We supply robot sets to schools and clubs, both sold and on loan. A set is built by one class, taken apart and built again by the next, and we need a small two-legged walking robot in the shape of a frog for it, delivered as a kit.

1. Volume is 3,000 kits a year. We revise details every school year, so a changed frame piece must be in production within four weeks.
2. It walks, turns and dances on level tables and hard floors, indoors and dry, for a 90-minute double lesson on one charge.
3. Standing at rest it fits a storage bay 145 mm wide, 105 mm deep and 185 mm high. Ready to walk it weighs no more than 420 g.
4. Schools already hold protected 18650 cells (18.4 x 68.5 mm, 3.7 V, 2600 mAh) and chargers. Run on these at 7.4 V nominal. They must come out for charging without tools.
5. Our lessons are written for three modules, which stay:
   - an Arduino Nano (43.2 x 17.8 mm, pin rows 15.24 mm apart), with its USB socket in reach;
   - an HC-SR04 distance sensor (45 x 20.5 mm, two 16 mm cans 25.6 mm apart, screw holes 42 x 17.5 mm), looking ahead;
   - an HM-10 radio on a six-pin carrier, 15.6 x 40 mm.
6. Leave three-pin connections free for at least ten more sensors.
7. A twelve-year-old builds it in three hours with hand tools, without soldering or liquid glue. It can be taken apart again, and any frame piece can be replaced singly.
8. Pupils can see the drives, cells and wiring while it walks.
9. A foot or leg held fast under power must not break the frame. One button, reached from above, cuts the power.

The maker should be an ordinary educational-electronics firm, with printing, cutting, machining and moulding in house or near by, a board assembler, and the usual catalogues for hardware and drives.

# The design

**Tipping over one foot**

The robot has to stand on one foot while the other moves, so the first question is how few driven axes do that and also turn and dance. One motor with cranks would walk, but it could not dance. Knees would give a more natural step, but they add two servos of 13.4 g and two links of about 15 g. That takes my estimate of 365 g to about 422 g, over the limit. I use four axes: each hip turns about a vertical axis, and each ankle rolls about a fore-and-aft axis. The ankles tip the body over one foot and the hips swing the other one forward.

I estimate 42 g for each foot, 15 g for each leg, 157 g for the body and 94 g for the cells. With the hips 53 mm apart, everything carried by the standing foot has its centre about 30 mm inboard of that ankle and 50 mm above it. A lean of 22 degrees brings it to 30 cos 22 − 50 sin 22 = 9 mm inboard. The sole reaches 14 mm inboard, so 5 mm is left. That is thin, and the gait will need trimming.

The worst slow load on an ankle is the whole weight on the outermost toe, 33.5 mm from the axis: 3.6 N x 33.5 mm = 0.12 N m. At the 420 g limit it is 0.14 N m. An MG90S metal-gear servo stalls at 0.18 N m, so it copes, but I allow only a third of stall, 0.06 N m, for long running. The toe load must therefore stay brief. In the lean itself the ankle holds 3.2 N x 9 mm = 0.03 N m. A hip that twists a loaded sole on the floor needs about 0.5 x 3.6 N x 25 mm = 0.045 N m. Push-off turns an ankle 55 degrees in about half a second, 100 degrees a second against 600 free. One servo type serves all four axes, and indoors it needs no seals.

**Cells between the hips**

The hip servos stand shaft down in the lower deck. I hang the cell holder lengthwise between them, under the upper deck. The holder is 40 mm wide and a servo 12.2 mm, so 53 mm between hip axes leaves 0.4 mm on each side. A holder laid crosswise would have to sit above the servos. That adds about 14 mm of height, and a 68.5 mm cell could not drop between servo cases 40.8 mm apart. Lengthwise, each cell snaps out downwards through a 36 x 75 mm opening in the lower deck and leaves between the legs.

Thirty-millimetre brass pillars join the decks. The shield board stands on 12 mm pillars above, with the Nano and radio plugged into it. The sensor is screwed behind the face, and its two cans are the frog's eyes.

**A frame that changes every year**

Moulded parts would suit 3,000 kits, but a changed mould will not be ready in four weeks. Printed parts would take hours of machine time for each kit. I cut all the frame's plates by laser from 3 mm acrylic: ten patterns, seventeen plates per robot. A change is then a new cutting file. Polycarbonate is tougher, but its edges discolour under the laser. The price of acrylic is that it can crack in a fall.

Flat plates need a corner joint that comes apart. Two tabs locate each standing plate, and an M3 x 10 screw pulls on a nut lying in a cross-shaped slot. Extruded sheet runs from 2.7 to 3.3 mm, so the slots are 3.4 mm wide; the shoulder and screw take up the play. At 0.1 N m the screw pulls about 0.1 / (0.2 x 0.003) = 167 N. A stalled ankle prises at the leg joint about the edge of its shoulder, 5.4 mm from the screw, with 0.18 / 0.0054 = 33 N, so it stays shut while a fifth of that pull is left. How much the acrylic's creep takes is to be tested.

**The ankle, held at both ends**

The leg is an upside-down U: a top plate and two leg plates, with their middles 44 mm apart. The ankle servo rides on the foot, behind the front upright, and its horn lies on the front leg plate. If that horn carried the leg alone, the servo's output would take about 3.2 N x 22 mm = 0.07 N m of bending. So the rear upright holds an F693ZZ flanged bearing. An M3 x 16 screw passes through it, a nut clamps the inner ring, and the rear leg plate and a lock nut follow. The seat is reamed to 7.97 mm for the 8 mm bearing.

The servo has to slide 3.7 mm back to clear its horn during assembly. The button head of the pivot screw, 1.65 mm high, leaves about 0.25 mm behind the case at that moment. A 2.4 mm pan head would foul it. Button heads are needed under the lower deck too: there are 5 mm between deck and leg top, and two pan heads passing each other would leave 0.2 mm.

One 1.2 mm tapping screw, 13 mm from the axis, ties the ankle horn to its plate and sees 0.18 / 0.013 = 14 N at stall. The hip horn is a cross with four such screws, and its short arms help against the leg's sideways moment. The hip has no second bearing, so on one leg the servo's output takes about 3 N x 32 mm = 0.1 N m of bending. The horn lies under its plate, so its four screws then hold 3 + 0.1 / 0.0089 = 14 N between them, levered over the 8.9 mm short arm. That is more than I spared the ankle, so it stays open: the output's bending limit must be found and wobble and wear tested, or the hip needs a second bearing and longer legs.

Each foot is two soles with 1 mm foam tape between them. The joint screws stay in reach through 8 mm holes in the lower sole, their heads 1.6 mm above the floor.

**Power and leads**

Four stalled servos draw 2.8 A at 5 V, or 14 W. They cannot take 8.4 V from full cells, so a 5 V, 3 A converter on the shield feeds them. The sensor and radio use the Nano's own 5 V. The battery plug and fuse are rated 3 A or more. The small latching button carries only 0.1 A, so it works the gates of two transistors, which also block reversed cells.

The servo leads pass the upper deck through keyholes. The round end takes the plug, and the slit gives room for a ribbon or, on the right, the battery wires. Slack in the ankle leads lets the legs turn.

**Building it and taking it apart**

Servos are centred first. The hip servos and long pillars go on the lower deck. Each leg is built on the bench with its rear pivot and pushed onto its hip. The ankle servo is lifted in and slid forward into its horn, and the soles close the foot from below. Face, holder and short pillars go on the upper deck, the leads are threaded, and the decks are joined. Shield, Nano, radio, plugs and cells come last. The shield arrives soldered.

**Against the brief**

- Four-week change: met for the frame plates, which need no moulds. A year's 3,000 kits take 51,000 plates; the laser hours are still to be worked out.
- Walking, turning and dancing: to be tested, with the 5 mm balance margin and the grip of bare acrylic soles as the main doubts.
- 90 minutes: to be tested. I expect under 1 A, which gives over 2.5 hours from 2600 mAh, but ankle heating is unproven, and below 7 V the Nano runs under its rated input. The shield needs a logic supply that works down to the 6 V cut-off.
- Size: met, at about 129 mm wide over the toes, 92 mm deep over sensor and battery lead, and 165 mm high over the sensor wires, in a bay of 145 x 105 x 185 mm.
- Mass: 365 g by estimate, to be weighed.
- Cells: met; 7.4 V, and they leave without tools with the hips square.
- Modules: met. The sensor looks ahead, and the USB socket stands 1.4 mm past the shield's right edge.
- Free connections: met, with six digital and eight analogue for the ten asked.
- Three-hour build by a twelve-year-old: to be tested, above all pressing in the bearings and holding the small ear nuts.
- Taking apart and single spares: met, though a new sole needs fresh tape and a new rear upright needs its bearing pressed in. How many rebuilds the lock nuts and the screw holes in the nylon horns last is to be tested.
- Works in view: met, by clear plates, open sides and a cell holder moulded in clear polypropylene. A black holder would leave only the lowest 5.5 to 7.5 mm of the cells in sight from the side; through the clear one's 1 mm side walls they show in front of and behind the hip servos. It may cost more, and before release its snap lips must pass a test in that material.
- Held foot or leg: not shown yet. A stalled ankle also puts its 0.18 N m on the hip, and the stress at the slots' sharp corners must be worked out before release; repeated jams are to be tested.
- Power button: met for the cells, on top of the shield at the rear right. It is the only stop; with a USB lead plugged in, the Nano, sensor and radio stay live, and the buyer must say whether that will do.

Besides the hip, three weak spots remain. The servos can turn 90 degrees each way and the feet can meet sooner, with only the firmware to prevent it; its limits must be set short of contact, or stops added. A nut tightened well past 0.1 N m can crack its slot, so the kit needs a torque-limiting driver. And toes and face will suffer first in a fall from a table; drop tests must settle whether the toe necks must grow.

design.py (build123d, millimetres) builds the pieces and their assembly, and ends with product, the parts list, where each made piece names the folder of its shop programs. Its other words: bodies: what moves as one, the first standing still; joins: how the copies of a body hold; joints: a tree, each at 0 in the pose drawn; cables: drawn only; order: each copy with the way it comes from, and how far; show: about six seconds of the product at work; yearly: how many are made in a year; spec: the ratings, loads, sizes and flows of such a product; drives: what moves each axis; balances: it walks, flies, swims or balances. Part 1 of 2:

FILE: design.py
"""Frog biped: laser-cut acrylic frame, four micro servos, Nano shield, range sensor and radio."""
import math

from build123d import *

# The robot faces -y; +x is its own left.

# Plates and their joints
T, SHEET_TOL = 3, 0.3                   # extruded acrylic sheet, 2.7 to 3.3 by ISO 7823-2
PLAY = 0.25                             # of a tab along its slot
SLOT_T = T + SHEET_TOL + 0.1            # takes the thickest sheet
LEAD_IN = 0.4                           # chamfer on tabs and on the bearing seat
M3_HOLE, M2_HOLE, M16_HOLE, M12_HOLE = 3.2, 2.2, 1.8, 1.3
JOINT_SCREW, POCKET_W, POCKET_H = 10, 5.7, 2.7         # T-slot for an M3 screw and an ISO 4032 nut, drawn to 0.1 N m
CHANNEL_DEPTH = JOINT_SCREW - (T - SHEET_TOL) + 0.5    # the screw's tip stays clear with the thinnest sheet
NUT_H, LOCK_NUT_H = 2.4, 4                             # ISO 4032 and ISO 10511, M3
FOOT_NECK, LEG_NECK, FACE_NECK = 2.5, 2, 3             # acrylic between shoulder and nut

# MG90S servo: z = 0 is the face of the ears, the output stands on the z axis
STALL = 0.18                            # N m
SERVO_L, SERVO_W, SERVO_BASE, SERVO_TOP, SERVO_TOWER = 22.8, 12.2, 21, 3, 7.5
SHAFT_OFFSET = 5.3                      # output from the middle of the case
EAR_SPAN, EAR_T, EAR_PITCH = 32.2, 2.5, 28
EARS = [SHAFT_OFFSET - EAR_PITCH / 2, SHAFT_OFFSET + EAR_PITCH / 2]
WINDOW_L, WINDOW_W = 23.2, 12.5
SPLINE_D, SPLINE_ROOT, SPLINE_TEETH, SPLINE_END = 4.8, 4.3, 20, 11.5
LEAD_EXIT = (SHAFT_OFFSET - SERVO_L / 2, 0, -18)
REACH = 8                               # from the ears to the plate that the horn drives
HUB_D, HUB_HOLE, HORN_T, HORN_WEB = 7, 7.25, 2, 0.8
HORN_HOLES, HORN_PILOT = [5, 7, 9, 11, 13, 15, 17], 0.95
HORN_SCREW_R = HORN_HOLES[4]
HIP_SCREWS = [(0, j * HORN_HOLES[k]) for j in (1, -1) for k in (3, 5)]      # two in each long arm

# Foot, about the hip axis; the right one is the left one turned over
TAPE_T, TAPE_W, LONG_TAPE, SHORT_TAPE = 1, 9, 37, 9
LONG_TAPES, SHORT_TAPES = [(8, -26), (7, -3)], [(13.5, 20.5), (-8.8, 13)]
SOLE_TOP = 2 * T + TAPE_T
TOE_R, TOE_FIRST, TOE_STEP = 3.3, (-13, -45.4), (14.4, 0.8)
TOES = [(TOE_FIRST[0] + k * TOE_STEP[0], TOE_FIRST[1] + k * TOE_STEP[1]) for k in range(4)]
WEBS, WEB_R, TOE_NECK = [(-5.3, -34), (8.8, -33), (22.4, -33)], 1, 2.4
SOLE_INNER, SOLE_OUTER, HEEL_OUTER, HEEL_Y, HEEL_R = -14, 30.5, 23, 29, 15
HEAD_HOLE = 8                           # clears a screw head in the lower sole
ANKLE_Z = 25
UPRIGHT_Y = 14                          # middle of the front upright, before the hip axis
UPRIGHT_W, UPRIGHT_TOP, UPRIGHT_R, REAR_UPRIGHT_W = 35, 11, 2.5, 20
FRONT_TABS, REAR_TABS = (5.75, 5.5), (5.25, 4.5)       # offset from the screw, width
BEARING_D, BEARING_W, FLANGE_D, FLANGE_T = 8, 4, 9.5, 0.9     # F693ZZ
BEARING_SEAT = 7.97                     # reamed for a light press, up to the flange
PIVOT_SCREW = 16                        # its head lies on the bearing's inner ring; a nut, the rear leg plate and a lock nut follow

# Leg
LEG_W, LEG_H, LEG_TOP_L, LEG_TAB = 20, 29.5, 53, 4.5
LEG_Y = UPRIGHT_Y + REACH               # middle of each leg plate
REAR_UPRIGHT_Y = LEG_Y - NUT_H - (BEARING_W - FLANGE_T)
LEG_SHOULDER = ANKLE_Z + LEG_H
HIP_X, HIP_Y = 26.5, SHAFT_OFFSET
LEFT, RIGHT = 1, -1
SIDES = (LEFT, RIGHT)
HIP_YAW = {LEFT: 5, RIGHT: -8}
SERVO_TRAVEL = 90                       # each way from square; the feet can meet sooner, and no stop prevents it
STRIDE, LEAN, PUSH = 22, 22, 55         # in walking: the hips, the ankle that stands, the ankle that pushes off

# Decks
DECK_D, UPPER_DECK_FRONT, DECK_BLEND = 90, -38.5, 10
LOWER_DECK_W, LOWER_DECK_L, LOWER_DECK_FLAT = 83.5, 88, 34
OPENING_W, OPENING_L, OPENING_R = 36, 75, 5
PILLAR_AF, LONG_PILLAR, SHORT_PILLAR = 4.7, 30, 12
PILLAR_CIRCLE, PILLAR_ANGLE = 80, 48
PILLARS = [(i * PILLAR_CIRCLE / 2 * math.cos(math.radians(PILLAR_ANGLE)), j * PILLAR_CIRCLE / 2 * math.sin(math.radians(PILLAR_ANGLE)))
           for j in (-1, 1) for i in SIDES]
LOWER_TOP = LEG_SHOULDER + T + REACH
UPPER_UNDER = LOWER_TOP + LONG_PILLAR
UPPER_TOP = UPPER_UNDER + T
KEYHOLE_X, KEYHOLE_D, SLIT_END, SLIT_W = 25.5, 9.5, 41.5, 4.2      # a servo plug passes the round end

# Face, from the top of the upper deck
FACE_Y = -34.3
EYE_X, EYE_Z, EYE_HOLE, BROW_R = 12.8, 37.3, 16.5, 14
CHEEK, CHEEK_R, CHEEK_BLEND = (11.2, 19), 22.4, 3
NOSE_Z, NOSE_SLOT = 30.2, (12, 4.8)
MOUTH_X, LIP_UPPER, LIP_LOWER, LIP_R = 18, (19.6, 13.7), (18.2, 8.8), 11     # each lip: height at the corner, at the middle
FACE_TABS = (15, 10)

# HC-SR04 sensor
SENSOR_L, SENSOR_W, SENSOR_HOLES, CAN_D, CAN_H, MESH_D = 45, 20.5, (42, 17.5), 16, 12, 12.4
SENSOR_PIN_Y, SENSOR_PIN_Z = 9, -4.6      # root of the header in the board, and its plane behind the board's face

# Holder for two 18650 cells: z = 0 is its back
HOLDER_L, HOLDER_W, HOLDER_H, HOLDER_END, HOLDER_FLOOR = 77, 40, 17.5, 2.5, 2.2
HOLDER_SKIRT, SKIRT_L, NOTCH_Z = 15.5, 64, -13.5        # the side walls, and the notches that part them from the end walls
CELL_D, CELL_L, CELL_X = 18.4, 68.5, 9.75               # a cell with its own protection board is longer than a bare one
CELL_BED = CELL_D + 0.1
CELL_Z = -HOLDER_FLOOR - 0.4 - CELL_D / 2               # two saddles keep each cell off its screw's head
HOLDER_SIDE, DIVIDER = HOLDER_W / 2 - CELL_X - CELL_BED / 2, 2 * CELL_X - CELL_BED
LIP_Y, LIP_L, SADDLE_Y = 24, 14, 12                     # lips on both sides of each cell, near its ends, where no servo is beside the wall
LIP_CATCH, LIP_LEAD = 0.4, 20                           # of each lip, and the angle of its lead-in
CONTACT_Z, CONTACT_T = -10, 0.8
HOLDER_SCREW, SUNK_HEAD, SUNK_HEAD_H, COUNTERSINK = 12, 5.5, 1.65, 6.3      # ISO 7046 M3, flush in an ISO 15065 countersink
HOLDER_INSIDE = HOLDER_L / 2 - HOLDER_END
SPRING_L, SPRING_D, SPRING_SEAT = 2 * HOLDER_INSIDE - CONTACT_T - CELL_L, 9, 0.5

# Shield, in the robot's x and y; headers on the 2.54 mm grid
PCB_T, PITCH, PIN, PIN_HOLE = 1.6, 2.54, 0.64, 1
PIN_GRIP = PIN - 0.02                   # strips, sockets and plugs grip a post
STRIP_H, PIN_UP, PIN_DOWN, SOCKET_H, PLUG_H = 2.5, 6, 3, 8.5, 14
SHIELD_X, SHIELD_Y, SHIELD_R = (-28.5, 29.5), (-26, 27), 1.5
SHIELD_HOLES = [(26.5, -18.5), (26.5, 9.4), (-25.5, -23), (-24.5, 23.5)]
SHIELD_Z = UPPER_TOP + SHORT_PILLAR
SHIELD_TOP = SHIELD_Z + PCB_T
NANO_AT, NANO_L, NANO_W, NANO_ROWS = (-6.8, 0.4), 43.2, 17.8, 6 * PITCH
NANO_SOCKETS = [(NANO_AT[0], NANO_AT[1] + j * NANO_ROWS / 2) for j in (-1, 1)]
DIGITAL_AT = {name: (5, 15 + k * PITCH) for k, name in enumerate(("ground", "supply", "signal"))}      # D2 to D13 from +x
ANALOG_AT = {name: (12.3, -14.4 - k * PITCH) for k, name in enumerate(("ground", "supply", "signal"))}  # A0 to A7 from -x
SERVO_PINS = (2, 3, 4, 5)                                       # left hip, right hip, left ankle, right ankle
SERIAL_AT, I2C_AT = (22.9, 4.4), (22.9, -0.7)
LOW_VOLT_AT = [(21.6, -5.3 - k * PITCH) for k in range(2)]      # ground and 3.3 V
FINE_PIN, FINE_HOLE = 0.5, 0.8                                  # leads of the inlet and the power button
INLET_AT, INLET_PITCH = (-22, -14.9), 2                         # JST PA, mouth to -x
INLET_MOUTH, INLET_BACK, INLET_W, INLET_H = -7.2, 0.8, 6, 5.3   # its housing, from the pins
INLET_DEPTH, PLUG_GRIP = 6, 2                                   # how far the plug goes in, and stands out
SWITCH_AT, SWITCH_W, SWITCH_PITCH, SWITCH_ROWS = (-17.5, 18.5), 7, 2, 5         # latching power button, two poles
CAPACITOR_AT = (-6.3, -13.2)

# HM-10 radio: the origin is on top of its socket
RADIO_W, RADIO_H, RADIO_T, RADIO_Y, RADIO_PIN_Z = 15.6, 40, 1.2, 4, 1.5
MODULE_W, MODULE_H, MODULE_T = 13, 27, 0.8
MODULE_Z = RADIO_H - 1 - MODULE_H / 2
RADIO_PADS = [(s * MODULE_W / 2, 5.5 - 1.5 * k) for s in SIDES for k in range(13)]
ANTENNA_TOP, ANTENNA_LOW, ANTENNA_W = 12.8, 9.6, 0.5
ANTENNA_STUBS, ANTENNA_BENDS = (-5.5, -3.7), (-1.4, 0.2, 2.3, 3.9, 5.8)
SLEEVE_FROM, SLEEVE_TO, SLEEVE_T = 4.8, RADIO_H + 2, 0.15

UP = (Align.CENTER, Align.CENTER, Align.MIN)
DOWN = (Align.CENTER, Align.CENTER, Align.MAX)


def row(count, at=(0, 0)):
    """Pin places of a header that lies along x."""
    return [(at[0] + (k - (count - 1) / 2) * PITCH, at[1]) for k in range(count)]


def near(vertices, points):
    """The vertex nearest to each point."""
    return [vertices.sort_by_distance((*p, 0))[0] for p in points]


# ---------------------------------------------------------------- acrylic plates, each about its middle plane

def t_slot(neck):
    """Screw channel and nut pocket, from a shoulder on y = 0 into +y."""
    with BuildSketch(mode=Mode.PRIVATE) as slot:
        Rectangle(M3_HOLE, 2 * CHANNEL_DEPTH)
        with Locations((0, neck + POCKET_H / 2)):
            Rectangle(POCKET_W, POCKET_H)
    return slot.sketch


def tabs(offset, width):
    """Two tabs under a shoulder on y = 0, with lead-ins."""
    with BuildSketch(mode=Mode.PRIVATE) as pair:
        with Locations((-offset, -T / 2), (offset, -T / 2)):
            Rectangle(width, T)
        chamfer(pair.vertices().group_by(Axis.Y)[0], LEAD_IN)
    return pair.sketch


def tab_slots(offset, width):
    """The two slots and the screw hole that take a T-slot joint."""
    with BuildSketch(mode=Mode.PRIVATE) as slots:
        with Locations((-offset, 0), (offset, 0)):
            Rectangle(width + PLAY, SLOT_T)
        Circle(M3_HOLE / 2)
    return slots.sketch


def servo_window():
    """Window and ear holes for an MG90S, about the middle of its case."""
    with BuildSketch(mode=Mode.PRIVATE) as window:
        Rectangle(WINDOW_L, WINDOW_W)
        with GridLocations(EAR_PITCH, 0, 2, 1):
            Circle(M2_HOLE / 2)
    return window.sketch


def sole_outline():
    """A webbed foot with four round toes."""
    edge = [(SOLE_INNER, HEEL_Y), (SOLE_INNER, TOES[0][1])]
    for (x0, y0), web, (x1, y1) in zip(TOES, WEBS, TOES[1:]):
        edge += [(x0 + TOE_NECK / 2, y0), web, (x1 - TOE_NECK / 2, y1)]
    edge += [(SOLE_OUTER, TOES[-1][1]), (HEEL_OUTER, HEEL_Y)]
    with BuildSketch(mode=Mode.PRIVATE) as sole:
        Polygon(*edge, align=None)
        fillet(sole.vertices().group_by(Axis.Y)[-1], HEEL_R)
        fillet(near(sole.vertices(), WEBS), WEB_R)
        with Locations(*TOES):
            Circle(TOE_R)
        necks = [v for v in sole.vertices() if any(abs(math.dist((v.X, v.Y), toe) - TOE_R) < 0.01 and v.Y > toe[1] + 0.5 for toe in TOES)]
        fillet(necks, 2)
    return sole.sketch


def make_upper_sole():
    with BuildPart() as part:
        with BuildSketch():
            add(sole_outline())
            with Locations((SHAFT_OFFSET, -UPRIGHT_Y)):
                add(tab_slots(*FRONT_TABS), mode=Mode.SUBTRACT)
            with Locations((0, REAR_UPRIGHT_Y)):
                add(tab_slots(*REAR_TABS), mode=Mode.SUBTRACT)
        extrude(amount=T / 2, both=True)
    return part.part


def make_lower_sole():
    with BuildPart() as part:
        with BuildSketch():
            add(sole_outline())
            with Locations((SHAFT_OFFSET, -UPRIGHT_Y), (0, REAR_UPRIGHT_Y)):
                Circle(HEAD_HOLE / 2, mode=Mode.SUBTRACT)
        extrude(amount=T / 2, both=True)
    return part.part


def tape(length):
    """Double-sided foam tape between the soles."""
    with BuildPart() as part:
        with BuildSketch():
            RectangleRounded(length, TAPE_W, 0.5)
        extrude(amount=TAPE_T / 2, both=True)
    return part.part


def make_long_tape():
    return tape(LONG_TAPE)


def make_short_tape():
    return tape(SHORT_TAPE)


def make_front_upright():
    """Carries the ankle servo; the ankle axis is the origin."""
    shoulder = SOLE_TOP - ANKLE_Z
    with BuildPart() as part:
        with BuildSketch() as plate:
            with Locations((SHAFT_OFFSET, shoulder)):
                Rectangle(UPRIGHT_W, UPRIGHT_TOP - shoulder, align=(Align.CENTER, Align.MIN))
                fillet(plate.vertices().group_by(Axis.Y)[-1], UPRIGHT_R)
                add(tabs(*FRONT_TABS))
                add(t_slot(FOOT_NECK), mode=Mode.SUBTRACT)
            with Locations((SHAFT_OFFSET, 0)):
                add(servo_window(), mode=Mode.SUBTRACT)
        extrude(amount=T / 2, both=True)
    return part.part


def make_rear_upright():
    """Carries the ankle's rear bearing."""
    shoulder = SOLE_TOP - ANKLE_Z
    with BuildPart() as part:
        with BuildSketch():
            Circle(REAR_UPRIGHT_W / 2)
            Rectangle(REAR_UPRIGHT_W, -shoulder, align=(Align.CENTER, Align.MAX))
            with Locations((0, shoulder)):
                add(tabs(*REAR_TABS))
                add(t_slot(FOOT_NECK), mode=Mode.SUBTRACT)
        extrude(amount=T / 2, both=True)
        with Locations((0, 0, T / 2)):
            CounterSinkHole(BEARING_SEAT / 2, BEARING_SEAT / 2 + LEAD_IN, counter_sink_angle=90)
    return part.part


def leg_outline():
    """Round below; a tab at each upper corner and a T-slot between them."""
    with BuildSketch(mode=Mode.PRIVATE) as leg:
        Circle(LEG_W / 2)
        Rectangle(LEG_W, LEG_H, align=(Align.CENTER, Align.MIN))
        with Locations(Location((0, LEG_H), 180)):
            add(tabs((LEG_W - LEG_TAB) / 2, LEG_TAB))
            add(t_slot(LEG_NECK), mode=Mode.SUBTRACT)
    return leg.sketch


def make_front_leg_plate():
    with BuildPart() as part:
        extrude(leg_outline(), amount=T / 2, both=True)
        Hole(HUB_HOLE / 2)
        with Locations((0, HORN_SCREW_R)):
            Hole(M12_HOLE / 2)
    return part.part


def make_rear_leg_plate():
    with BuildPart() as part:
        extrude(leg_outline(), amount=T / 2, both=True)
        Hole(M3_HOLE / 2)               # takes the pivot screw
    return part.part


def make_leg_top():
    with BuildPart() as part:
        with BuildSketch():
            RectangleRounded(LEG_W, LEG_TOP_L, 0.5)
            with GridLocations(LEG_W, 2 * LEG_Y, 2, 2):
                Rectangle(2 * LEG_TAB + PLAY, SLOT_T, mode=Mode.SUBTRACT)
        extrude(amount=T / 2, both=True)
        Hole(HUB_HOLE / 2)
        with GridLocations(0, 2 * LEG_Y, 1, 2):
            Hole(M3_HOLE / 2)
        with Locations(*HIP_SCREWS):
            Hole(M12_HOLE / 2)
    return part.part


def make_lower_deck():
    with BuildPart() as part:
        with BuildSketch():
            with BuildLine():
                for j in (-1, 1):
                    x, y = j * LOWER_DECK_W / 2, j * LOWER_DECK_FLAT / 2
                    Line((x, -y), (x, y))
                    ThreePointArc((x, y), (0, j * LOWER_DECK_L / 2), (-x, y))
            make_face()
            RectangleRounded(OPENING_W, OPENING_L, OPENING_R, mode=Mode.SUBTRACT)
            with Locations(*[Location((s * HIP_X, 0), 90) for s in SIDES]):
                add(servo_window(), mode=Mode.SUBTRACT)
        extrude(amount=T / 2, both=True)
        with Locations(*PILLARS):
            Hole(M3_HOLE / 2)
    return part.part


def make_upper_deck():
    with BuildPart() as part:
        with BuildSketch() as plate:
            Circle(DECK_D / 2)
            with Locations((0, UPPER_DECK_FRONT)):
                Rectangle(DECK_D, DECK_D, align=(Align.CENTER, Align.MAX), mode=Mode.SUBTRACT)
            fillet(plate.vertices().group_by(Axis.Y)[0], DECK_BLEND)
            with Locations((0, FACE_Y)):
                add(tab_slots(*FACE_TABS), mode=Mode.SUBTRACT)
            with GridLocations(2 * KEYHOLE_X, 0, 2, 1):
                Circle(KEYHOLE_D / 2, mode=Mode.SUBTRACT)
            with GridLocations(KEYHOLE_X + SLIT_END, 0, 2, 1):
                SlotOverall(SLIT_END - KEYHOLE_X, SLIT_W, mode=Mode.SUBTRACT)
        extrude(amount=T / 2, both=True)
        with Locations(*PILLARS, *SHIELD_HOLES, (-CELL_X, 0), (CELL_X, 0)):
            Hole(M3_HOLE / 2)
    return part.part


def make_face_plate():
    with BuildSketch() as mouth:
        Polygon((-MOUTH_X, LIP_LOWER[0]), (0, LIP_LOWER[1]), (MOUTH_X, LIP_LOWER[0]),
                (MOUTH_X, LIP_UPPER[0]), (0, LIP_UPPER[1]), (-MOUTH_X, LIP_UPPER[0]), align=None)
        fillet(mouth.vertices().group_by(Axis.X)[1], LIP_R)
        fillet([v for v in mouth.vertices() if abs(v.X) > MOUTH_X - 0.01], 0.6)
    with BuildPart() as part:
        with BuildSketch() as plate:
            with Locations((-CHEEK[0], CHEEK[1]), CHEEK):
                Circle(CHEEK_R)
            with Locations((-EYE_X, EYE_Z), (EYE_X, EYE_Z)):
                Circle(BROW_R)
            Rectangle(2 * CHEEK[0], 2 * CHEEK[1])
            Rectangle(DECK_D, DECK_D, align=(Align.CENTER, Align.MAX), mode=Mode.SUBTRACT)
            fillet(near(plate.vertices(), [(0, EYE_Z + BROW_R / 2)]), 1)
            fillet(near(plate.vertices(), [(s * (EYE_X + BROW_R), EYE_Z) for s in SIDES]), CHEEK_BLEND)
            add(tabs(*FACE_TABS))
            add(t_slot(FACE_NECK), mode=Mode.SUBTRACT)
            add(mouth.sketch, mode=Mode.SUBTRACT)
            with Locations((0, NOSE_Z)):
                SlotOverall(*NOSE_SLOT, mode=Mode.SUBTRACT)
        extrude(amount=T / 2, both=True)
        with Locations((0, EYE_Z)):
            with GridLocations(2 * EYE_X, 0, 2, 1):
                Hole(EYE_HOLE / 2)
            with GridLocations(*SENSOR_HOLES, 2, 2):
                Hole(M16_HOLE / 2)
    return part.part


# ---------------------------------------------------------------- shield

INLET_PINS = [(INLET_AT[0], INLET_AT[1] + j * INLET_PITCH / 2) for j in (1, -1)]       # plus, minus
SWITCH_LEADS = [(i * SWITCH_PITCH, j * SWITCH_ROWS / 2) for j in (-1, 1) for i in (-1, 0, 1)]      # each pole: closed when out, common, closed when in
SWITCH_PINS = [(SWITCH_AT[0] + x, SWITCH_AT[1] + y) for x, y in SWITCH_LEADS]
HEADER_PINS = [p for count, places in ((15, NANO_SOCKETS), (12, DIGITAL_AT.values()), (8, ANALOG_AT.values()), (4, (SERIAL_AT, I2C_AT)), (3, LOW_VOLT_AT))
               for at in places for p in row(count, at)]


def make_shield():
    with BuildPart() as part:
        with BuildSketch():
            with Locations((sum(SHIELD_X) / 2, sum(SHIELD_Y) / 2)):
                RectangleRounded(SHIELD_X[1] - SHIELD_X[0], SHIELD_Y[1] - SHIELD_Y[0], SHIELD_R)
            with Locations(*SHIELD_HOLES):
                Circle(M3_HOLE / 2, mode=Mode.SUBTRACT)
            with Locations(*HEADER_PINS):
                Circle(PIN_HOLE / 2, mode=Mode.SUBTRACT)
            with Locations(*INLET_PINS, *SWITCH_PINS):
                Circle(FINE_HOLE / 2, mode=Mode.SUBTRACT)
        extrude(amount=PCB_T)
    return part.part


def pins(places, low, high, size=PIN):
    """Square posts."""
    with BuildPart(mode=Mode.PRIVATE) as part:
        with Locations(*[(x, y, low) for x, y in places]):
            Box(size, size, high - low, align=UP)
    return part.part


def make_strip(count):
    """The moulded body of a pin header."""
    with BuildPart() as part:
        with BuildSketch():
            with Locations(*row(count)):
                Polygon(*[(i * a, j * b) for i, j, a, b in ((1, -1, 0.9, 1.25), (1, -1, PITCH / 2, 0.9), (1, 1, PITCH / 2, 0.9), (1, 1, 0.9, 1.25),
                                                           (-1, 1, 0.9, 1.25), (-1, 1, PITCH / 2, 0.9), (-1, -1, PITCH / 2, 0.9), (-1, -1, 0.9, 1.25))], align=None)
                Rectangle(PIN_GRIP, PIN_GRIP, mode=Mode.SUBTRACT)
        extrude(amount=STRIP_H)
    return part.part


def make_header_pins(count):
    return pins(row(count), -PIN_DOWN, STRIP_H + PIN_UP)


def make_socket(count):
    """A socket strip with its solder tails."""
    with BuildPart() as part:
        Box(count * PITCH, 2.5, SOCKET_H, align=UP)
        add(pins(row(count), -PIN_DOWN, 0))
        add(pins(row(count), SOCKET_H - PIN_UP - 0.5, SOCKET_H, PIN_GRIP), mode=Mode.SUBTRACT)
    return part.part


def make_plug(count):
    """A crimp housing: posts enter at z = 0, wires leave at the top."""
    with BuildPart() as part:
        Box(count * PITCH - 0.04, 2.5, PLUG_H, align=UP)
        add(pins(row(count), 0, PIN_UP + 0.5, PIN_GRIP), mode=Mode.SUBTRACT)
        with Locations(*[(x, 0, PLUG_H) for x, _ in row(count)]):
            Box(1.7, 1.7, 2, align=DOWN, mode=Mode.SUBTRACT)
        with Locations(*[(x, -1.25, 5.5) for x, _ in row(count)]):
            Box(1.5, 1, 2, mode=Mode.SUBTRACT)          # latch windows, each under its tongue
            with GridLocations(1.3, 0, 2, 1):
                Box(0.2, 0.6, 4, align=UP, mode=Mode.SUBTRACT)
    return part.part


def make_inlet():
    """JST S02B-PASK-2: side-entry socket, 2.0 mm pitch."""
    with BuildPart() as part:
        with Locations(((INLET_MOUTH + INLET_BACK) / 2, 0)):
            Box(INLET_BACK - INLET_MOUTH, INLET_W, INLET_H, align=UP)
        with Locations((INLET_MOUTH + INLET_DEPTH / 2, 0, INLET_H / 2)):
            Box(INLET_DEPTH, INLET_W - 1.2, INLET_H - 1.2, mode=Mode.SUBTRACT)
        add(pins([(0, -INLET_PITCH / 2), (0, INLET_PITCH / 2)], -PIN_DOWN, 0, FINE_PIN))
    return part.part


def make_power_button():
    """Latching push switch, pressed in."""
    with BuildPart() as part:
        Box(SWITCH_W, SWITCH_W, SWITCH_W, align=UP)
        with Locations((0, 0, SWITCH_W)):
            Box(3, 2, 1.5, align=UP)
        with Locations((0, 0, SWITCH_W + 1.5)):
            Cylinder(3, 4, align=UP)
        fillet(part.edges().sort_by(Axis.Z)[-1], 0.6)
        add(pins(SWITCH_LEADS, -PIN_DOWN, 0, FINE_PIN))
    return part.part


def make_capacitor():
    """Aluminium electrolytic, 6.3 x 5.8, on its base plate."""
    with BuildPart() as part:
        Box(6.6, 6.6, 0.8, align=UP)
        chamfer(part.edges().filter_by(Axis.Z).group_by(Axis.X)[-1], 1.2)
        Cylinder(3.15, 5.8, align=UP)
        fillet(part.edges().sort_by(Axis.Z)[-1], 0.4)
    return part.part


def make_battery_plug():
    with BuildPart() as part:
        with Locations((INLET_MOUTH + INLET_DEPTH / 2, 0, INLET_H / 2)):
            Box(INLET_DEPTH, INLET_W - 1.17, INLET_H - 1.2)
        with Locations((INLET_MOUTH - PLUG_GRIP / 2, 0, 0.3)):
            Box(PLUG_GRIP, INLET_W, INLET_H - 0.2, align=UP)
        with Locations((INLET_MOUTH - PLUG_GRIP, 0, INLET_H + 0.1)):
            Box(PLUG_GRIP + 4, 3, 0.8, align=(Align.MIN, Align.CENTER, Align.MIN))      # latch
        with Locations((INLET_MOUTH - PLUG_GRIP, 0, INLET_H / 2)), GridLocations(0, INLET_PITCH, 1, 2):
            Box(2, 1.6, 1.8, mode=Mode.SUBTRACT)
    return part.part


# ---------------------------------------------------------------- Nano, about the middle of its underside, USB to -x

NANO_PINS = [p for j in (-1, 1) for p in row(15, (0, j * NANO_ROWS / 2))]
ICSP_X = [NANO_L / 2 - 1.5 - k * PITCH for k in range(2)]
ICSP_PINS = [(x, y) for x in ICSP_X for y, _ in row(3)]


def make_nano_board():
    with BuildPart() as part:
        Box(NANO_L, NANO_W, PCB_T, align=UP)
        with GridLocations(NANO_L - PITCH, NANO_ROWS, 2, 2):
            Hole(0.9)
        with Locations((-4, 0, PCB_T)):
            Box(7, 7, 1.2, rotation=(0, 0, 45), align=UP)       # ATmega328P
        with Locations((5.5, 0, PCB_T)):
            Box(3.5, 6, 1.8, align=UP)                          # reset button
            Cylinder(1, 2.6, align=UP)
        with Locations((11.5, 0, PCB_T)), GridLocations(0, 2.4, 1, 4):
            Box(2, 1.2, 0.7, align=UP)                          # lamps
        with Locations((-11, 0)):
            Box(10, 4, 1.6, align=DOWN)                         # USB serial chip
        with Locations((10, 0)):
            Box(3.5, 6.5, 1.6, align=DOWN)                      # 5 V regulator
        add(pins(NANO_PINS + ICSP_PINS, 0, PCB_T), mode=Mode.SUBTRACT)
    return part.part


def make_nano_pins():
    with BuildPart() as part:
        add(pins(NANO_PINS, -STRIP_H - PIN_UP, PCB_T + 1.2))
        add(pins(ICSP_PINS, -1.2, PCB_T + STRIP_H + PIN_UP))
    return part.part


def make_icsp_strip():
    with BuildPart() as part:
        with Locations(*[Location((x, 0, PCB_T), (0, 0, 90)) for x in ICSP_X]):
            add(make_strip(3))
        with Locations((sum(ICSP_X) / 2, 0, PCB_T)):
            Box(1, 3 * PITCH, STRIP_H, align=UP)
    return part.part


def make_usb_socket():
    """Mini-B receptacle, with a mouth of 6.9 x 3.1."""
    with BuildPart() as part:
        with Locations((-NANO_L / 2 + 3, 0, PCB_T)):
            Box(9, 7.7, 3.9, align=UP)
        with Locations((-NANO_L / 2 + 1.5, 0, PCB_T + 0.4)):
            Box(6, 6.9, 3.1, align=UP, mode=Mode.SUBTRACT)
    return part.part


# ---------------------------------------------------------------- sensor, about the middle of its face

def bent_pins(count, root, run):
    """Right-angle posts: from z = root[0] to root[1], then run along y."""
    with BuildPart(mode=Mode.PRIVATE) as part:
        add(pins(row(count), min(root), max(root)))
        with Locations(*[(x, run / 2 - math.copysign(PIN / 4, run), root[1]) for x, _ in row(count)]):
            Box(PIN, abs(run) + PIN / 2, PIN)
    return part.part


SENSOR_PLUG_Y = SENSOR_PIN_Y + 0.4


def make_sensor_pins():
    with BuildPart() as part:
        with Locations((0, SENSOR_PIN_Y)):
            add(bent_pins(4, (0, SENSOR_PIN_Z), 0.4 + PIN_UP))
    return part.part


def make_sensor_board():
    with BuildPart() as part:
        Box(SENSOR_L, SENSOR_W, PCB_T, align=DOWN)
        with GridLocations(*SENSOR_HOLES, 2, 2):
            Hole(M16_HOLE / 2)
        with Locations((0, -1, -PCB_T)), GridLocations(14, 0, 3, 1):
            Box(4, 9, 1.5, align=DOWN)          # driver, controller and amplifier
        with Locations((0, SENSOR_PIN_Y, -PCB_T)):
            Box(4 * PITCH, 2.5, 1.7, align=DOWN)
        add(pins(row(4, (0, SENSOR_PIN_Y)), SENSOR_PIN_Z, 0), mode=Mode.SUBTRACT)
    return part.part


def make_sensor_can():
    """40 kHz transducer, with its cone behind the mesh."""
    with BuildPart() as part:
        Cylinder(CAN_D / 2, CAN_H, align=UP)
        fillet(part.edges().sort_by(Axis.Z)[-1], 0.5)
        with Locations((0, 0, CAN_H)):
            Cylinder(MESH_D / 2, 6, align=DOWN, mode=Mode.SUBTRACT)
        with Locations((0, 0, CAN_H - 6)):
            Cone(1, 3.5, 3, align=UP)
    return part.part


def make_sensor_mesh():
    step = 1
    cells = [(i * step, j * step) for i in range(-6, 7) for j in range(-6, 7) if math.hypot(i, j) * step < MESH_D / 2 - 0.7]
    with BuildPart() as part:
        with BuildSketch(Plane.XY.offset(CAN_H - 0.7)):
            Circle(MESH_D / 2)
            with Locations(*cells):
                Rectangle(0.45, 0.45, mode=Mode.SUBTRACT)
        extrude(amount=0.3)
    return part.part


def make_sensor_crystal():
    with BuildPart() as part:
        with BuildSketch():
            SlotOverall(10.2, 3.7)
        extrude(amount=3.4)
        fillet(part.edges().group_by(Axis.Z)[-1], 0.4)
    return part.part


# ---------------------------------------------------------------- radio: x across, y up, z toward its face

def make_radio_pins():
    with BuildPart() as part:
        with Locations((0, RADIO_PIN_Z)):
            add(bent_pins(6, (-RADIO_Y - RADIO_T - 0.8, 0), -RADIO_PIN_Z - PIN_UP))
    return part.part


def make_radio_carrier():
    with BuildPart() as part:
        with Locations((0, RADIO_H / 2, -RADIO_Y)):
            Box(RADIO_W, RADIO_H, RADIO_T, align=DOWN)
        with Locations((0, 8.5, -RADIO_Y)), GridLocations(2.6, 0, 5, 1):
            Box(1.2, 2, 0.7, align=UP)          # level shifter and lamp
        with Locations((2, 5.8, -RADIO_Y)):
            Box(2.9, 1.6, 1, align=UP)          # 3.3 V regulator
        add(pins(row(6, (0, RADIO_PIN_Z)), -RADIO_Y - RADIO_T, 0), mode=Mode.SUBTRACT)
    return part.part


def make_radio_module():
    with BuildPart() as part:
        Box(MODULE_W, MODULE_H, MODULE_T, align=UP)
        with Locations(*RADIO_PADS):
            Hole(0.4)
        with Locations((0, 0.2, MODULE_T), (0, -10.5, MODULE_T)), GridLocations(1.6, 0, 5, 1):
            Box(0.6, 1.1, 0.4, align=UP)        # chip capacitors
    return part.part


def make_radio_chip():
    with BuildPart() as part:
        Box(6, 6, 0.9, align=UP)
    return part.part


def make_radio_crystal():
    with BuildPart() as part:
        Box(2.2, 3.2, 0.8, align=UP)
    return part.part


def make_radio_pads():
    """The solder fillets along both edges of the module."""
    with BuildPart() as part:
        with Locations(*RADIO_PADS):
            Cylinder(0.4, MODULE_T, align=UP)
        with Locations(*[(x + math.copysign(0.5, x), y) for x, y in RADIO_PADS]):
            Box(1, 0.8, 0.6, align=UP)
    return part.part


def make_radio_antenna():
    """The meandering copper track at the top of the module."""
    runs = zip((ANTENNA_STUBS[0], *ANTENNA_BENDS), ANTENNA_BENDS, (ANTENNA_TOP, ANTENNA_LOW) * 3)
    with BuildPart() as part:
        with BuildSketch(Plane.XY.offset(MODULE_T)):
            with Locations(*[(x, (ANTENNA_TOP + ANTENNA_LOW) / 2) for x in ANTENNA_STUBS + ANTENNA_BENDS]):
                Rectangle(ANTENNA_W, ANTENNA_TOP - ANTENNA_LOW + ANTENNA_W)
            for x0, x1, y in runs:
                with Locations(((x0 + x1) / 2, y)):
                    Rectangle(x1 - x0, ANTENNA_W)
        extrude(amount=0.1)
    return part.part


def make_radio_sleeve():
    """Clear film, shrunk over the carrier and the module."""
    half = [(RADIO_W / 2, -RADIO_T), (RADIO_W / 2, 0.6), (RADIO_W / 2 - 2.3, MODULE_T + 0.95)]
    with BuildSketch() as inside:
        Polygon(*half, *[(-x, z) for x, z in half[::-1]], align=None)
    with BuildPart() as part:
        with BuildSketch(Plane((0, SLEEVE_TO, -RADIO_Y), x_dir=(1, 0, 0), z_dir=(0, -1, 0))):
            offset(inside.sketch, SLEEVE_T, mode=Mode.ADD)
            add(inside.sketch, mode=Mode.SUBTRACT)
        extrude(amount=SLEEVE_TO - SLEEVE_FROM)
    return part.part


# ---------------------------------------------------------------- servo and horns

def spline(grow=0.0):
    """The 4.8 mm, 20-tooth micro servo spline."""
    radii = [(SPLINE_D + grow) / 2, (SPLINE_ROOT + grow) / 2] * SPLINE_TEETH
    with BuildSketch(mode=Mode.PRIVATE) as teeth:
        Polygon(*[(r * math.cos(k * math.pi / SPLINE_TEETH), r * math.sin(k * math.pi / SPLINE_TEETH)) for k, r in enumerate(radii)], align=None)
    return teeth.sketch


def output_stem(grow=0.0):
    """Journal, output gear and potentiometer shaft inside the case."""
    with BuildPart(mode=Mode.PRIVATE) as part:
        for d, low, high in ((5, 6, SERVO_TOWER), (9.6, 3.5, 6), (1.5, -4, 3.5)):
            with Locations((0, 0, low - grow)):
                Cylinder(d / 2 + grow, high - low + 2 * grow, align=UP)
    return part.part


def make_servo_case():
    with BuildPart() as part:
        with BuildSketch(Plane.XY.offset(-SERVO_BASE)):
            with Locations((SHAFT_OFFSET, 0)):
                RectangleRounded(SERVO_L, SERVO_W, 0.8)
        extrude(amount=SERVO_BASE + SERVO_TOP)
        chamfer(part.edges().group_by(Axis.Z)[0], 0.4)
        with BuildSketch(Plane.XY.offset(-SERVO_BASE + 5), Plane.XY.offset(-EAR_T - 2)):       # seams of the three mouldings
            with Locations((SHAFT_OFFSET, 0)):
                Rectangle(SERVO_L + 1, SERVO_W + 1)
                RectangleRounded(SERVO_L - 0.3, SERVO_W - 0.3, 0.65, mode=Mode.SUBTRACT)
        extrude(amount=0.2, mode=Mode.SUBTRACT)
        with BuildSketch():                                     # ears, slit to their ends
            with Locations((SHAFT_OFFSET, 0)):
                RectangleRounded(EAR_SPAN, SERVO_W, 0.8)
                with GridLocations(EAR_PITCH, 0, 2, 1):
                    Circle(M2_HOLE / 2, mode=Mode.SUBTRACT)
                with GridLocations(EAR_SPAN, 0, 2, 1):
                    Rectangle(EAR_SPAN - EAR_PITCH, 1.1, mode=Mode.SUBTRACT)
        extrude(amount=-EAR_T)
        with Locations((SHAFT_OFFSET, 0, -EAR_T)), GridLocations(SERVO_L + 4, 8, 2, 2):
            Box(4, 2.8, 0.8, align=UP, mode=Mode.SUBTRACT)      # a pocket inside each ear's rim, on both sides of the nut
        with BuildSketch(Plane.XY.offset(SERVO_TOP)):           # gear tower
            Circle(5.8)
            with Locations((6, 0)):
                Circle(2.7)
        extrude(amount=SERVO_TOWER - SERVO_TOP)
        with Locations((SHAFT_OFFSET, 0, -SERVO_BASE)), GridLocations(SERVO_L - 3.6, SERVO_W - 3.6, 2, 2):
            Cylinder(1.2, 0.9, align=UP, mode=Mode.SUBTRACT)    # the four case screws, their heads sunk in the base
            Cone(0.8, 1, 0.9, align=UP)
            Box(1.2, 0.3, 0.5, align=UP, mode=Mode.SUBTRACT)
            Box(0.3, 1.2, 0.5, align=UP, mode=Mode.SUBTRACT)
        with Locations(LEAD_EXIT):
            Box(1.6, 4, 1.5, mode=Mode.SUBTRACT)
        add(output_stem(0.04), mode=Mode.SUBTRACT)
    return part.part


def make_servo_output():
    with BuildPart() as part:
        add(output_stem())
        extrude(Plane.XY.offset(SERVO_TOWER) * spline(), amount=SPLINE_END - SERVO_TOWER)
        with Locations((0, 0, SPLINE_END)):
            Hole(2.5 / 2, 5.5)
    return part.part


def horn(arms):
    """The hub passes through its plate, and the arms lie on the plate's far face. arms: the number of holes in each."""
    arm_z = REACH + T
    with BuildPart() as part:
        with BuildSketch(Plane.XY.offset(arm_z)):
            for k, count in enumerate(arms):
                tip = HORN_HOLES[count - 1]
                with Locations(Rot(0, 0, 360 * k / len(arms))):
                    Polygon((3.4, 0), (1.9, tip), (-1.9, tip), (-3.4, 0), align=None)
                    with Locations((0, tip)):
                        Circle(1.9)
                    with Locations(*[(0, r) for r in HORN_HOLES[:count]]):
                        Circle(HORN_PILOT / 2, mode=Mode.SUBTRACT)
        extrude(amount=HORN_T)
        with Locations((0, 0, REACH)):
            Cylinder(HUB_D / 2, T + HORN_T + 0.3, align=UP)
        extrude(Plane.XY.offset(REACH) * spline(0.02), amount=SPLINE_END - REACH, mode=Mode.SUBTRACT)
        with Locations((0, 0, SPLINE_END + HORN_WEB)):
            Cylinder(2.6, 2, align=UP, mode=Mode.SUBTRACT)
        Hole(1.35)
    return part.part


def make_ankle_horn():
    return horn([7])


def make_hip_horn():
    return horn([6, 2, 6, 2])           # a cross: its short arms carry the leg's sideways moment


def make_bearing_outer():
    """z = 0 is the back of the flange."""
    with BuildPart() as part:
        Cylinder(FLANGE_D / 2, FLANGE_T, align=UP)
        Cylinder(BEARING_D / 2, BEARING_W - FLANGE_T, align=DOWN)
        Hole(2.45)
        with Locations((0, 0, FLANGE_T)):
            Hole(3.4, 0.25)
        with Locations((0, 0, FLANGE_T - BEARING_W)):
            Cylinder(3.4, 0.25, align=UP, mode=Mode.SUBTRACT)
    return part.part


def make_bearing_inner():
    with BuildPart() as part:
        with Locations((0, 0, FLANGE_T)):
            Cylinder(2.4, BEARING_W, align=DOWN)
        Hole(1.5)
    return part.part


# ---------------------------------------------------------------- cell holder and cells

def make_holder():
    """Flat-backed, with a divider: each cell snaps in between two pairs of lips, and the side wall gives way."""
    mouth = CELL_D / 2 - LIP_CATCH
    tip = math.sqrt((CELL_BED / 2) ** 2 - mouth ** 2)           # how far past the cell's middle the lips are closest
    flare = HOLDER_SKIRT + CELL_Z - tip
    with BuildPart() as part:
        with BuildSketch(Plane.XZ) as end:
            Rectangle(HOLDER_W, HOLDER_H, align=(Align.CENTER, Align.MAX))
            fillet(end.vertices().group_by(Axis.Y)[0], 4)
        extrude(amount=HOLDER_L / 2, both=True)
        fillet([e for e in part.edges() if abs(e.center().Y) > HOLDER_L / 2 - 0.01 and e.center().Z < -0.01], 1.5)
        with Locations((0, 0, -HOLDER_FLOOR)):
            Box(HOLDER_W - 2 * HOLDER_SIDE, 2 * HOLDER_INSIDE, HOLDER_H, align=DOWN, mode=Mode.SUBTRACT)
            Box(DIVIDER, SKIRT_L, HOLDER_SKIRT - HOLDER_FLOOR, align=DOWN)
        with Locations((0, 0, -HOLDER_SKIRT)):
            Box(HOLDER_W, 2 * HOLDER_INSIDE, HOLDER_H, align=DOWN, mode=Mode.SUBTRACT)
        with Locations((0, 0, NOTCH_Z)), GridLocations(0, HOLDER_INSIDE + SKIRT_L / 2, 1, 2):
            Box(HOLDER_W, HOLDER_INSIDE - SKIRT_L / 2, HOLDER_H, align=DOWN, mode=Mode.SUBTRACT)
        with BuildSketch(Plane.XZ.offset(-LIP_Y), Plane.XZ.offset(LIP_Y)):              # lips
            with Locations((-CELL_X, CELL_Z), (CELL_X, CELL_Z)):
                Rectangle(CELL_BED + DIVIDER / 2, tip + flare, align=(Align.CENTER, Align.MAX))
                Circle(CELL_BED / 2, mode=Mode.SUBTRACT)
                with Locations((0, -tip - flare / 2)):
                    Trapezoid(2 * (mouth + flare * math.tan(math.radians(LIP_LEAD))), flare, 90 - LIP_LEAD, mode=Mode.SUBTRACT)
        extrude(amount=LIP_L / 2, both=True)
        with BuildSketch(Plane.XZ.offset(-SADDLE_Y), Plane.XZ.offset(SADDLE_Y)):        # saddles
            with Locations((0, -HOLDER_FLOOR)):
                Rectangle(HOLDER_W - HOLDER_SIDE, 3, align=(Align.CENTER, Align.MAX))
            with Locations((-CELL_X, CELL_Z), (CELL_X, CELL_Z)):
                Circle(CELL_BED / 2, mode=Mode.SUBTRACT)
        extrude(amount=1, both=True)
        with Locations(*[Plane((s * CELL_X, j * HOLDER_L / 2, CONTACT_Z), z_dir=(0, j, 0)) for s in SIDES for j in (-1, 1)]):
            CounterBoreHole(1.5, 3.8, 1.2, HOLDER_END)
        fillet([e for e in part.edges().filter_by(GeomType.CIRCLE) if abs(e.radius - 3.8) < 0.01 and abs(e.center().Y) > HOLDER_L / 2 - 0.01], 0.5)
        with Locations(*[Plane((s * CELL_X, -s * HOLDER_INSIDE, CONTACT_Z), z_dir=(0, s, 0)) for s in SIDES]):
            Hole(SPRING_D / 2, SPRING_SEAT)
        with Locations((0, 0, CONTACT_Z + 2)), GridLocations(0, HOLDER_L, 1, 2):
            Box(1.5, 2 * HOLDER_END, 8, mode=Mode.SUBTRACT)
        with Locations(*[Plane((s * CELL_X, 0, -HOLDER_FLOOR), z_dir=(0, 0, -1)) for s in SIDES]):
            CounterSinkHole(M3_HOLE / 2, COUNTERSINK / 2, HOLDER_FLOOR, 90)
    return part.part


def make_holder_rivet():
    """Plus contact; z = 0 is the inner face of the end wall."""
    with BuildPart() as part:
        Cylinder(3, CONTACT_T, align=UP)
        Cylinder(1.5, HOLDER_END - 1.2, align=DOWN)
        with Locations((0, 0, 1.2 - HOLDER_END)):
            Cylinder(2.4, 0.5, align=DOWN)
            with PolarLocations(2, 3, 30):
                Box(1, 0.6, 0.5, align=DOWN, mode=Mode.SUBTRACT)        # the rolled rim is split in three
        Cylinder(1.1, HOLDER_END, align=DOWN, mode=Mode.SUBTRACT)
    return part.part


def make_holder_spring():
    """Conical minus contact at its fitted length; 9 mm long when free, so that it presses a 65 mm cell too."""
    with BuildPart() as part:
        with BuildLine() as coil:
            Helix((SPRING_L - 0.5) / 3, SPRING_L - 0.5, SPRING_D / 2 - 0.45, center=(0, 0, 0.1), cone_angle=-30)
        with BuildSketch(Plane(coil.line @ 0, z_dir=coil.line % 0)):
            Circle(0.3)
        sweep(is_frenet=True)
        for d, low, high in ((SPRING_D + 0.03, -SPRING_SEAT, 0.5), (6.5, SPRING_L - 0.8, SPRING_L)):      # closed end turns
            with BuildSketch(Plane.XY.offset(low)):
                Circle(d / 2)
                Circle(d / 2 - 0.95, mode=Mode.SUBTRACT)
            extrude(amount=high - low)
    return part.part


def make_cell():
    with BuildPart() as part:
        Cylinder(CELL_D / 2, CELL_L - 1.2, align=UP)
        chamfer(part.edges().filter_by(GeomType.CIRCLE), 0.4)
        Cylinder(3.3, CELL_L, align=UP)
    return part.part


# ---------------------------------------------------------------- fasteners

PAN_HEAD = {1.2: (2.3, 1), 1.6: (3.2, 1.3), 2: (4, 1.6), 2.5: (5, 2.1), 3: (5.6, 2.4)}     # diameter, height
NUT = {1.6: (3.2, 1.3), 2: (4, 1.6), 3: (5.5, NUT_H)}                                      # across flats, height


def make_pan_screw(d, length):
    head, high = PAN_HEAD[d]
    with BuildPart() as part:
        Cylinder(head / 2, high, align=UP)
        fillet(part.edges().sort_by(Axis.Z)[-1], high / 2)
        Cylinder(d / 2, length, align=DOWN)
        chamfer(part.edges().sort_by(Axis.Z)[0], d / 10)
        with Locations((0, 0, high)), PolarLocations(0, 2, angular_range=180):
            Box(head / 2, d / 5, high * 0.6, align=DOWN, mode=Mode.SUBTRACT)
    return part.part


def make_button_screw(length):
    """ISO 7380 M3: low heads where the leg swings under the deck, over the cell holder and behind the ankle servo."""
    with BuildPart() as part:
        with BuildSketch(Plane.XZ):
            with BuildLine():
                Polyline((1.15, 1.65), (0, 1.65), (0, -length), (1.15, -length), (1.5, 0.35 - length), (1.5, 0), (2.85, 0), (2.85, 0.25))
                RadiusArc((2.85, 0.25), (1.15, 1.65), -3)
            make_face()
        revolve(axis=Axis.Z)
        with BuildSketch(Plane.XY.offset(1.65)):
            RegularPolygon(0.98, 6, major_radius=False)
        extrude(amount=-1.05, mode=Mode.SUBTRACT)
    return part.part


def make_holder_screw():
    """ISO 7046 M3; z = 0 is the top of the head."""
    with BuildPart() as part:
        with BuildSketch(Plane.XZ):
            Polygon((0, 0), (0, -HOLDER_SCREW), (1.2, -HOLDER_SCREW), (1.5, 0.3 - HOLDER_SCREW), (1.5, -SUNK_HEAD_H),
                    (SUNK_HEAD / 2, (SUNK_HEAD - COUNTERSINK) / 2), (SUNK_HEAD / 2, 0), align=None)
        revolve(axis=Axis.Z)
        with PolarLocations(0, 2, angular_range=180):
            Box(3, 0.6, 1.3, align=DOWN, mode=Mode.SUBTRACT)
    return part.part


def make_nut(d):
    flats, high = NUT[d]
    with BuildPart() as part:
        Cylinder(flats / math.sqrt(3), high, align=UP)
        chamfer(part.edges().filter_by(GeomType.CIRCLE), flats / 15)
        with BuildSketch():
            RegularPolygon(flats / 2, 6, major_radius=False)
        extrude(amount=high, mode=Mode.INTERSECT)
        Hole(d / 2)
    return part.part


def make_lock_nut():
    with BuildPart() as part:
        add(make_nut(3))
        Cylinder(2.6, LOCK_NUT_H, align=UP)
        fillet(part.edges().sort_by(Axis.Z)[-1], 0.4)
        Hole(1.5)
    return part.part


def make_pillar(length):
    with BuildPart() as part:
        Cylinder(PILLAR_AF / math.sqrt(3), length, align=UP)
        chamfer(part.edges().filter_by(GeomType.CIRCLE), PILLAR_AF / 15)
        with BuildSketch():
            RegularPolygon(PILLAR_AF / 2, 6, major_radius=False)
        extrude(amount=length, mode=Mode.INTERSECT)
        with Locations((0, 0, length), Plane((0, 0, 0), z_dir=(0, 0, -1))):
            Hole(1.5, 6)
    return part.part

# ---------------------------------------------------------------- places

def place(origin, z=(0, 0, 1), x=(1, 0, 0)):
    return Plane(origin, x_dir=x, z_dir=z).location


FORWARD, BACK, DOWNWARD, UPWARD = (0, -1, 0), (0, 1, 0), (0, 0, -1), (0, 0, 1)
FLIP = Rot(180, 0, 0)
LEG = {s: Pos(s * HIP_X, HIP_Y, 0) * Rot(0, 0, HIP_YAW[s]) for s in SIDES}
HIP_SERVO = {s: place((s * HIP_X, HIP_Y, LOWER_TOP), DOWNWARD, FORWARD) for s in SIDES}
HIP_OUTPUT = {s: LEG[s] * place((0, 0, LOWER_TOP), DOWNWARD) for s in SIDES}
ANKLE_SERVO = {s: LEG[s] * place((0, T / 2 - UPRIGHT_Y, ANKLE_Z), FORWARD, (s, 0, 0)) for s in SIDES}
ANKLE_OUTPUT = {s: LEG[s] * place((0, T / 2 - UPRIGHT_Y, ANKLE_Z), FORWARD) for s in SIDES}
BEARING = {s: LEG[s] * place((0, REAR_UPRIGHT_Y - T / 2, ANKLE_Z), FORWARD) for s in SIDES}
SERVOS = [*HIP_SERVO.values(), *ANKLE_SERVO.values()]
OUTPUTS = [*HIP_OUTPUT.values(), *ANKLE_OUTPUT.values()]
SENSOR = place((0, FACE_Y + T / 2, UPPER_TOP + EYE_Z), FORWARD)
SENSOR_SCREWS = [SENSOR * Pos(i * SENSOR_HOLES[0] / 2, j * SENSOR_HOLES[1] / 2) for j in (1, -1) for i in SIDES]
SENSOR_PLUGS = [SENSOR * place((x, SENSOR_PLUG_Y, SENSOR_PIN_Z), (0, 1, 0)) for x, _ in row(4)]        # ground, echo, trigger, supply
HOLDER = Pos(0, 0, UPPER_UNDER - NUT_H)         # a nut on each of its screws stands it off, clear of the face screw's head
PLUS_ENDS = [HOLDER * place((s * CELL_X, s * HOLDER_INSIDE, CONTACT_Z), (0, -s, 0)) for s in SIDES]
MINUS_ENDS = [HOLDER * place((s * CELL_X, -s * HOLDER_INSIDE, CONTACT_Z), (0, s, 0)) for s in SIDES]
NANO = Pos(*NANO_AT, SHIELD_TOP + SOCKET_H + STRIP_H)
RADIO = place((*SERIAL_AT, SHIELD_TOP + SOCKET_H), FORWARD)
MODULE = RADIO * Pos(0, MODULE_Z, -RADIO_Y)


def on_shield(at):
    return Pos(*at, SHIELD_TOP)


def digital(pin, line):
    """Where a plug sits on the header of D2 to D13."""
    return Pos(*row(12, DIGITAL_AT[line])[13 - pin], SHIELD_TOP + STRIP_H)


def sole(s, z, at=(0, 0)):
    return LEG[s] * place((s * at[0], at[1], z), (0, 0, s), (s, 0, 0))


def standing(s, y, turned=1):
    return LEG[s] * place((0, y, ANKLE_Z), (0, -turned, 0), (turned, 0, 0))


SERVO_PLUGS = [digital(pin, "supply") * Rot(0, 0, 90) for pin in SERVO_PINS]
JUMPER_PLUGS = [digital(7, "ground"), digital(7, "signal"), digital(6, "signal"), digital(6, "supply")]

# T-slot joints: on the shoulder, z into the slotted plate, and the neck before the nut
FOOT_JOINTS = [(LEG[s] * place((x, y, SOLE_TOP)), FOOT_NECK) for s in SIDES for x, y in ((s * SHAFT_OFFSET, -UPRIGHT_Y), (0, REAR_UPRIGHT_Y))]
LEG_JOINTS = [(LEG[s] * place((0, y, LEG_SHOULDER), DOWNWARD), LEG_NECK) for s in SIDES for y in (-LEG_Y, LEG_Y)]
FACE_JOINT = (place((0, FACE_Y, UPPER_TOP)), FACE_NECK)

if __name__ == "__main__":
    upper_sole, lower_sole, long_tape, short_tape = make_upper_sole(), make_lower_sole(), make_long_tape(), make_short_tape()
    front_upright, rear_upright = make_front_upright(), make_rear_upright()
    front_leg_plate, rear_leg_plate, leg_top = make_front_leg_plate(), make_rear_leg_plate(), make_leg_top()
    servo_case, servo_output, hip_horn, ankle_horn = make_servo_case(), make_servo_output(), make_hip_horn(), make_ankle_horn()
    bearing_outer, bearing_inner = make_bearing_outer(), make_bearing_inner()
    long_pillar, short_pillar = make_pillar(LONG_PILLAR), make_pillar(SHORT_PILLAR)
    joint_screw, m3x6 = make_pan_screw(3, JOINT_SCREW), make_pan_screw(3, 6)
    m25x5, m2x10, m16x10, m12x5 = (make_pan_screw(*size) for size in ((2.5, 5), (2, 10), (1.6, 10), (1.2, 5)))
    pivot_screw, low_screw, deck_screw = (make_button_screw(length) for length in (PIVOT_SCREW, JOINT_SCREW, 6))
    m3_nut, m2_nut, m16_nut, lock_nut, holder_screw = make_nut(3), make_nut(2), make_nut(1.6), make_lock_nut(), make_holder_screw()
    rivet, spring, cell = make_holder_rivet(), make_holder_spring(), make_cell()
    can, mesh, radio_crystal = make_sensor_can(), make_sensor_mesh(), make_radio_crystal()
    strip = {count: make_strip(count) for count in (3, 4, 6, 8, 12, 15)}
    posts = {count: make_header_pins(count) for count in (3, 4, 8, 12)}
    nano_socket, servo_plug, jumper_plug = make_socket(15), make_plug(3), make_plug(1)
    assembly = Compound(children=[
        Pos(0, 0, LOWER_TOP - T / 2) * make_lower_deck(),  # Lower deck-1
        Pos(0, 0, UPPER_TOP - T / 2) * make_upper_deck(),  # Upper deck-1
        place((0, FACE_Y, UPPER_TOP), FORWARD) * make_face_plate(),  # Face plate-1
        *[sole(s, SOLE_TOP - T / 2) * upper_sole for s in SIDES],  # Upper sole
        *[sole(s, T / 2) * lower_sole for s in SIDES],  # Lower sole
        *[sole(s, T + TAPE_T / 2, at) * long_tape for s in SIDES for at in LONG_TAPES],  # Long tape
        *[sole(s, T + TAPE_T / 2, at) * short_tape for s in SIDES for at in SHORT_TAPES],  # Short tape
        *[standing(s, -UPRIGHT_Y, s) * front_upright for s in SIDES],  # Front upright
        *[standing(s, REAR_UPRIGHT_Y) * rear_upright for s in SIDES],  # Rear upright
        *[standing(s, -LEG_Y) * front_leg_plate for s in SIDES],  # Front leg plate
        *[standing(s, LEG_Y) * rear_leg_plate for s in SIDES],  # Rear leg plate
        *[LEG[s] * Pos(0, 0, LEG_SHOULDER + T / 2) * leg_top for s in SIDES],  # Leg top
        *[at * servo_case for at in SERVOS],  # Servo case
        *[at * servo_output for at in OUTPUTS],  # Servo output
        *[HIP_OUTPUT[s] * hip_horn for s in SIDES],  # Hip horn
        *[ANKLE_OUTPUT[s] * ankle_horn for s in SIDES],  # Ankle horn
        *[at * Pos(0, 0, SPLINE_END + HORN_WEB) * m25x5 for at in OUTPUTS],  # Spline screw
        *[HIP_OUTPUT[s] * Pos(*at, REACH) * FLIP * m12x5 for s in SIDES for at in HIP_SCREWS],  # Horn screw
        *[ANKLE_OUTPUT[s] * Pos(0, HORN_SCREW_R, REACH) * FLIP * m12x5 for s in SIDES],  # Horn screw
        *[at * Pos(x, 0, T) * m2x10 for at in SERVOS for x in EARS],  # Ear screw
        *[at * Pos(x, 0, -EAR_T) * FLIP * m2_nut for at in SERVOS for x in EARS],  # Ear nut
        *[BEARING[s] * bearing_outer for s in SIDES],  # Bearing outer
        *[BEARING[s] * bearing_inner for s in SIDES],  # Bearing inner
        *[BEARING[s] * Pos(0, 0, FLANGE_T) * pivot_screw for s in SIDES],  # Pivot screw
        *[LEG[s] * place((0, LEG_Y - T / 2, ANKLE_Z), FORWARD) * m3_nut for s in SIDES],  # Pivot nut
        *[LEG[s] * place((0, LEG_Y + T / 2, ANKLE_Z), BACK) * lock_nut for s in SIDES],  # Lock nut
        *[at * Pos(0, 0, -T) * FLIP * joint_screw for at, _ in FOOT_JOINTS],  # Joint screw
        *[at * Pos(0, 0, -T) * FLIP * low_screw for at, _ in LEG_JOINTS],  # Leg screw
        FACE_JOINT[0] * Pos(0, 0, -T) * FLIP * low_screw,  # Face screw-1
        *[at * Pos(0, 0, neck) * Rot(0, 0, 90) * m3_nut for at, neck in (*FOOT_JOINTS, *LEG_JOINTS, FACE_JOINT)],  # Joint nut
        *[Pos(*at, LOWER_TOP) * long_pillar for at in PILLARS],  # Long pillar
        *[Pos(*at, UPPER_TOP) * short_pillar for at in SHIELD_HOLES],  # Short pillar
        *[Pos(*at, LOWER_TOP - T) * FLIP * deck_screw for at in PILLARS],  # Deck screw
        *[Pos(*at, UPPER_TOP) * m3x6 for at in PILLARS],  # Pillar screw
        *[Pos(*at, UPPER_UNDER) * FLIP * m3x6 for at in SHIELD_HOLES],  # Pillar screw
        *[on_shield(at) * m3x6 for at in SHIELD_HOLES],  # Pillar screw
        HOLDER * make_holder(),  # Holder-1
        *[at * rivet for at in PLUS_ENDS],  # Holder rivet
        *[at * spring for at in MINUS_ENDS],  # Holder spring
        *[HOLDER * place((s * CELL_X, s * (SPRING_L - HOLDER_INSIDE), CELL_Z), (0, s, 0)) * cell for s in SIDES],  # Cell
        *[HOLDER * Pos(s * CELL_X, 0, -HOLDER_FLOOR) * FLIP * holder_screw for s in SIDES],  # Holder screw
        *[HOLDER * Pos(s * CELL_X, 0) * m3_nut for s in SIDES],  # Spacer nut
        *[Pos(s * CELL_X, 0, UPPER_TOP) * m3_nut for s in SIDES],  # Holder nut
        SENSOR * make_sensor_board(),  # Sensor board-1
        *[SENSOR * Pos(s * EYE_X, 0) * can for s in SIDES],  # Sensor can
        *[SENSOR * Pos(s * EYE_X, 0) * Rot(0, 0, 45) * mesh for s in SIDES],  # Sensor mesh
        SENSOR * Pos(0, NOSE_Z - EYE_Z) * make_sensor_crystal(),  # Sensor crystal-1
        SENSOR * make_sensor_pins(),  # Sensor pins-1
        *[at * Pos(0, 0, T) * m16x10 for at in SENSOR_SCREWS],  # Sensor screw
        *[at * Pos(0, 0, -PCB_T) * FLIP * m16_nut for at in SENSOR_SCREWS],  # Sensor nut
        Pos(0, 0, SHIELD_Z) * make_shield(),  # Shield-1
        *[on_shield(at) * nano_socket for at in NANO_SOCKETS],  # Nano socket
        on_shield(SERIAL_AT) * make_socket(4),  # Serial socket-1
        on_shield(DIGITAL_AT["ground"]) * strip[12],  # Digital ground strip-1
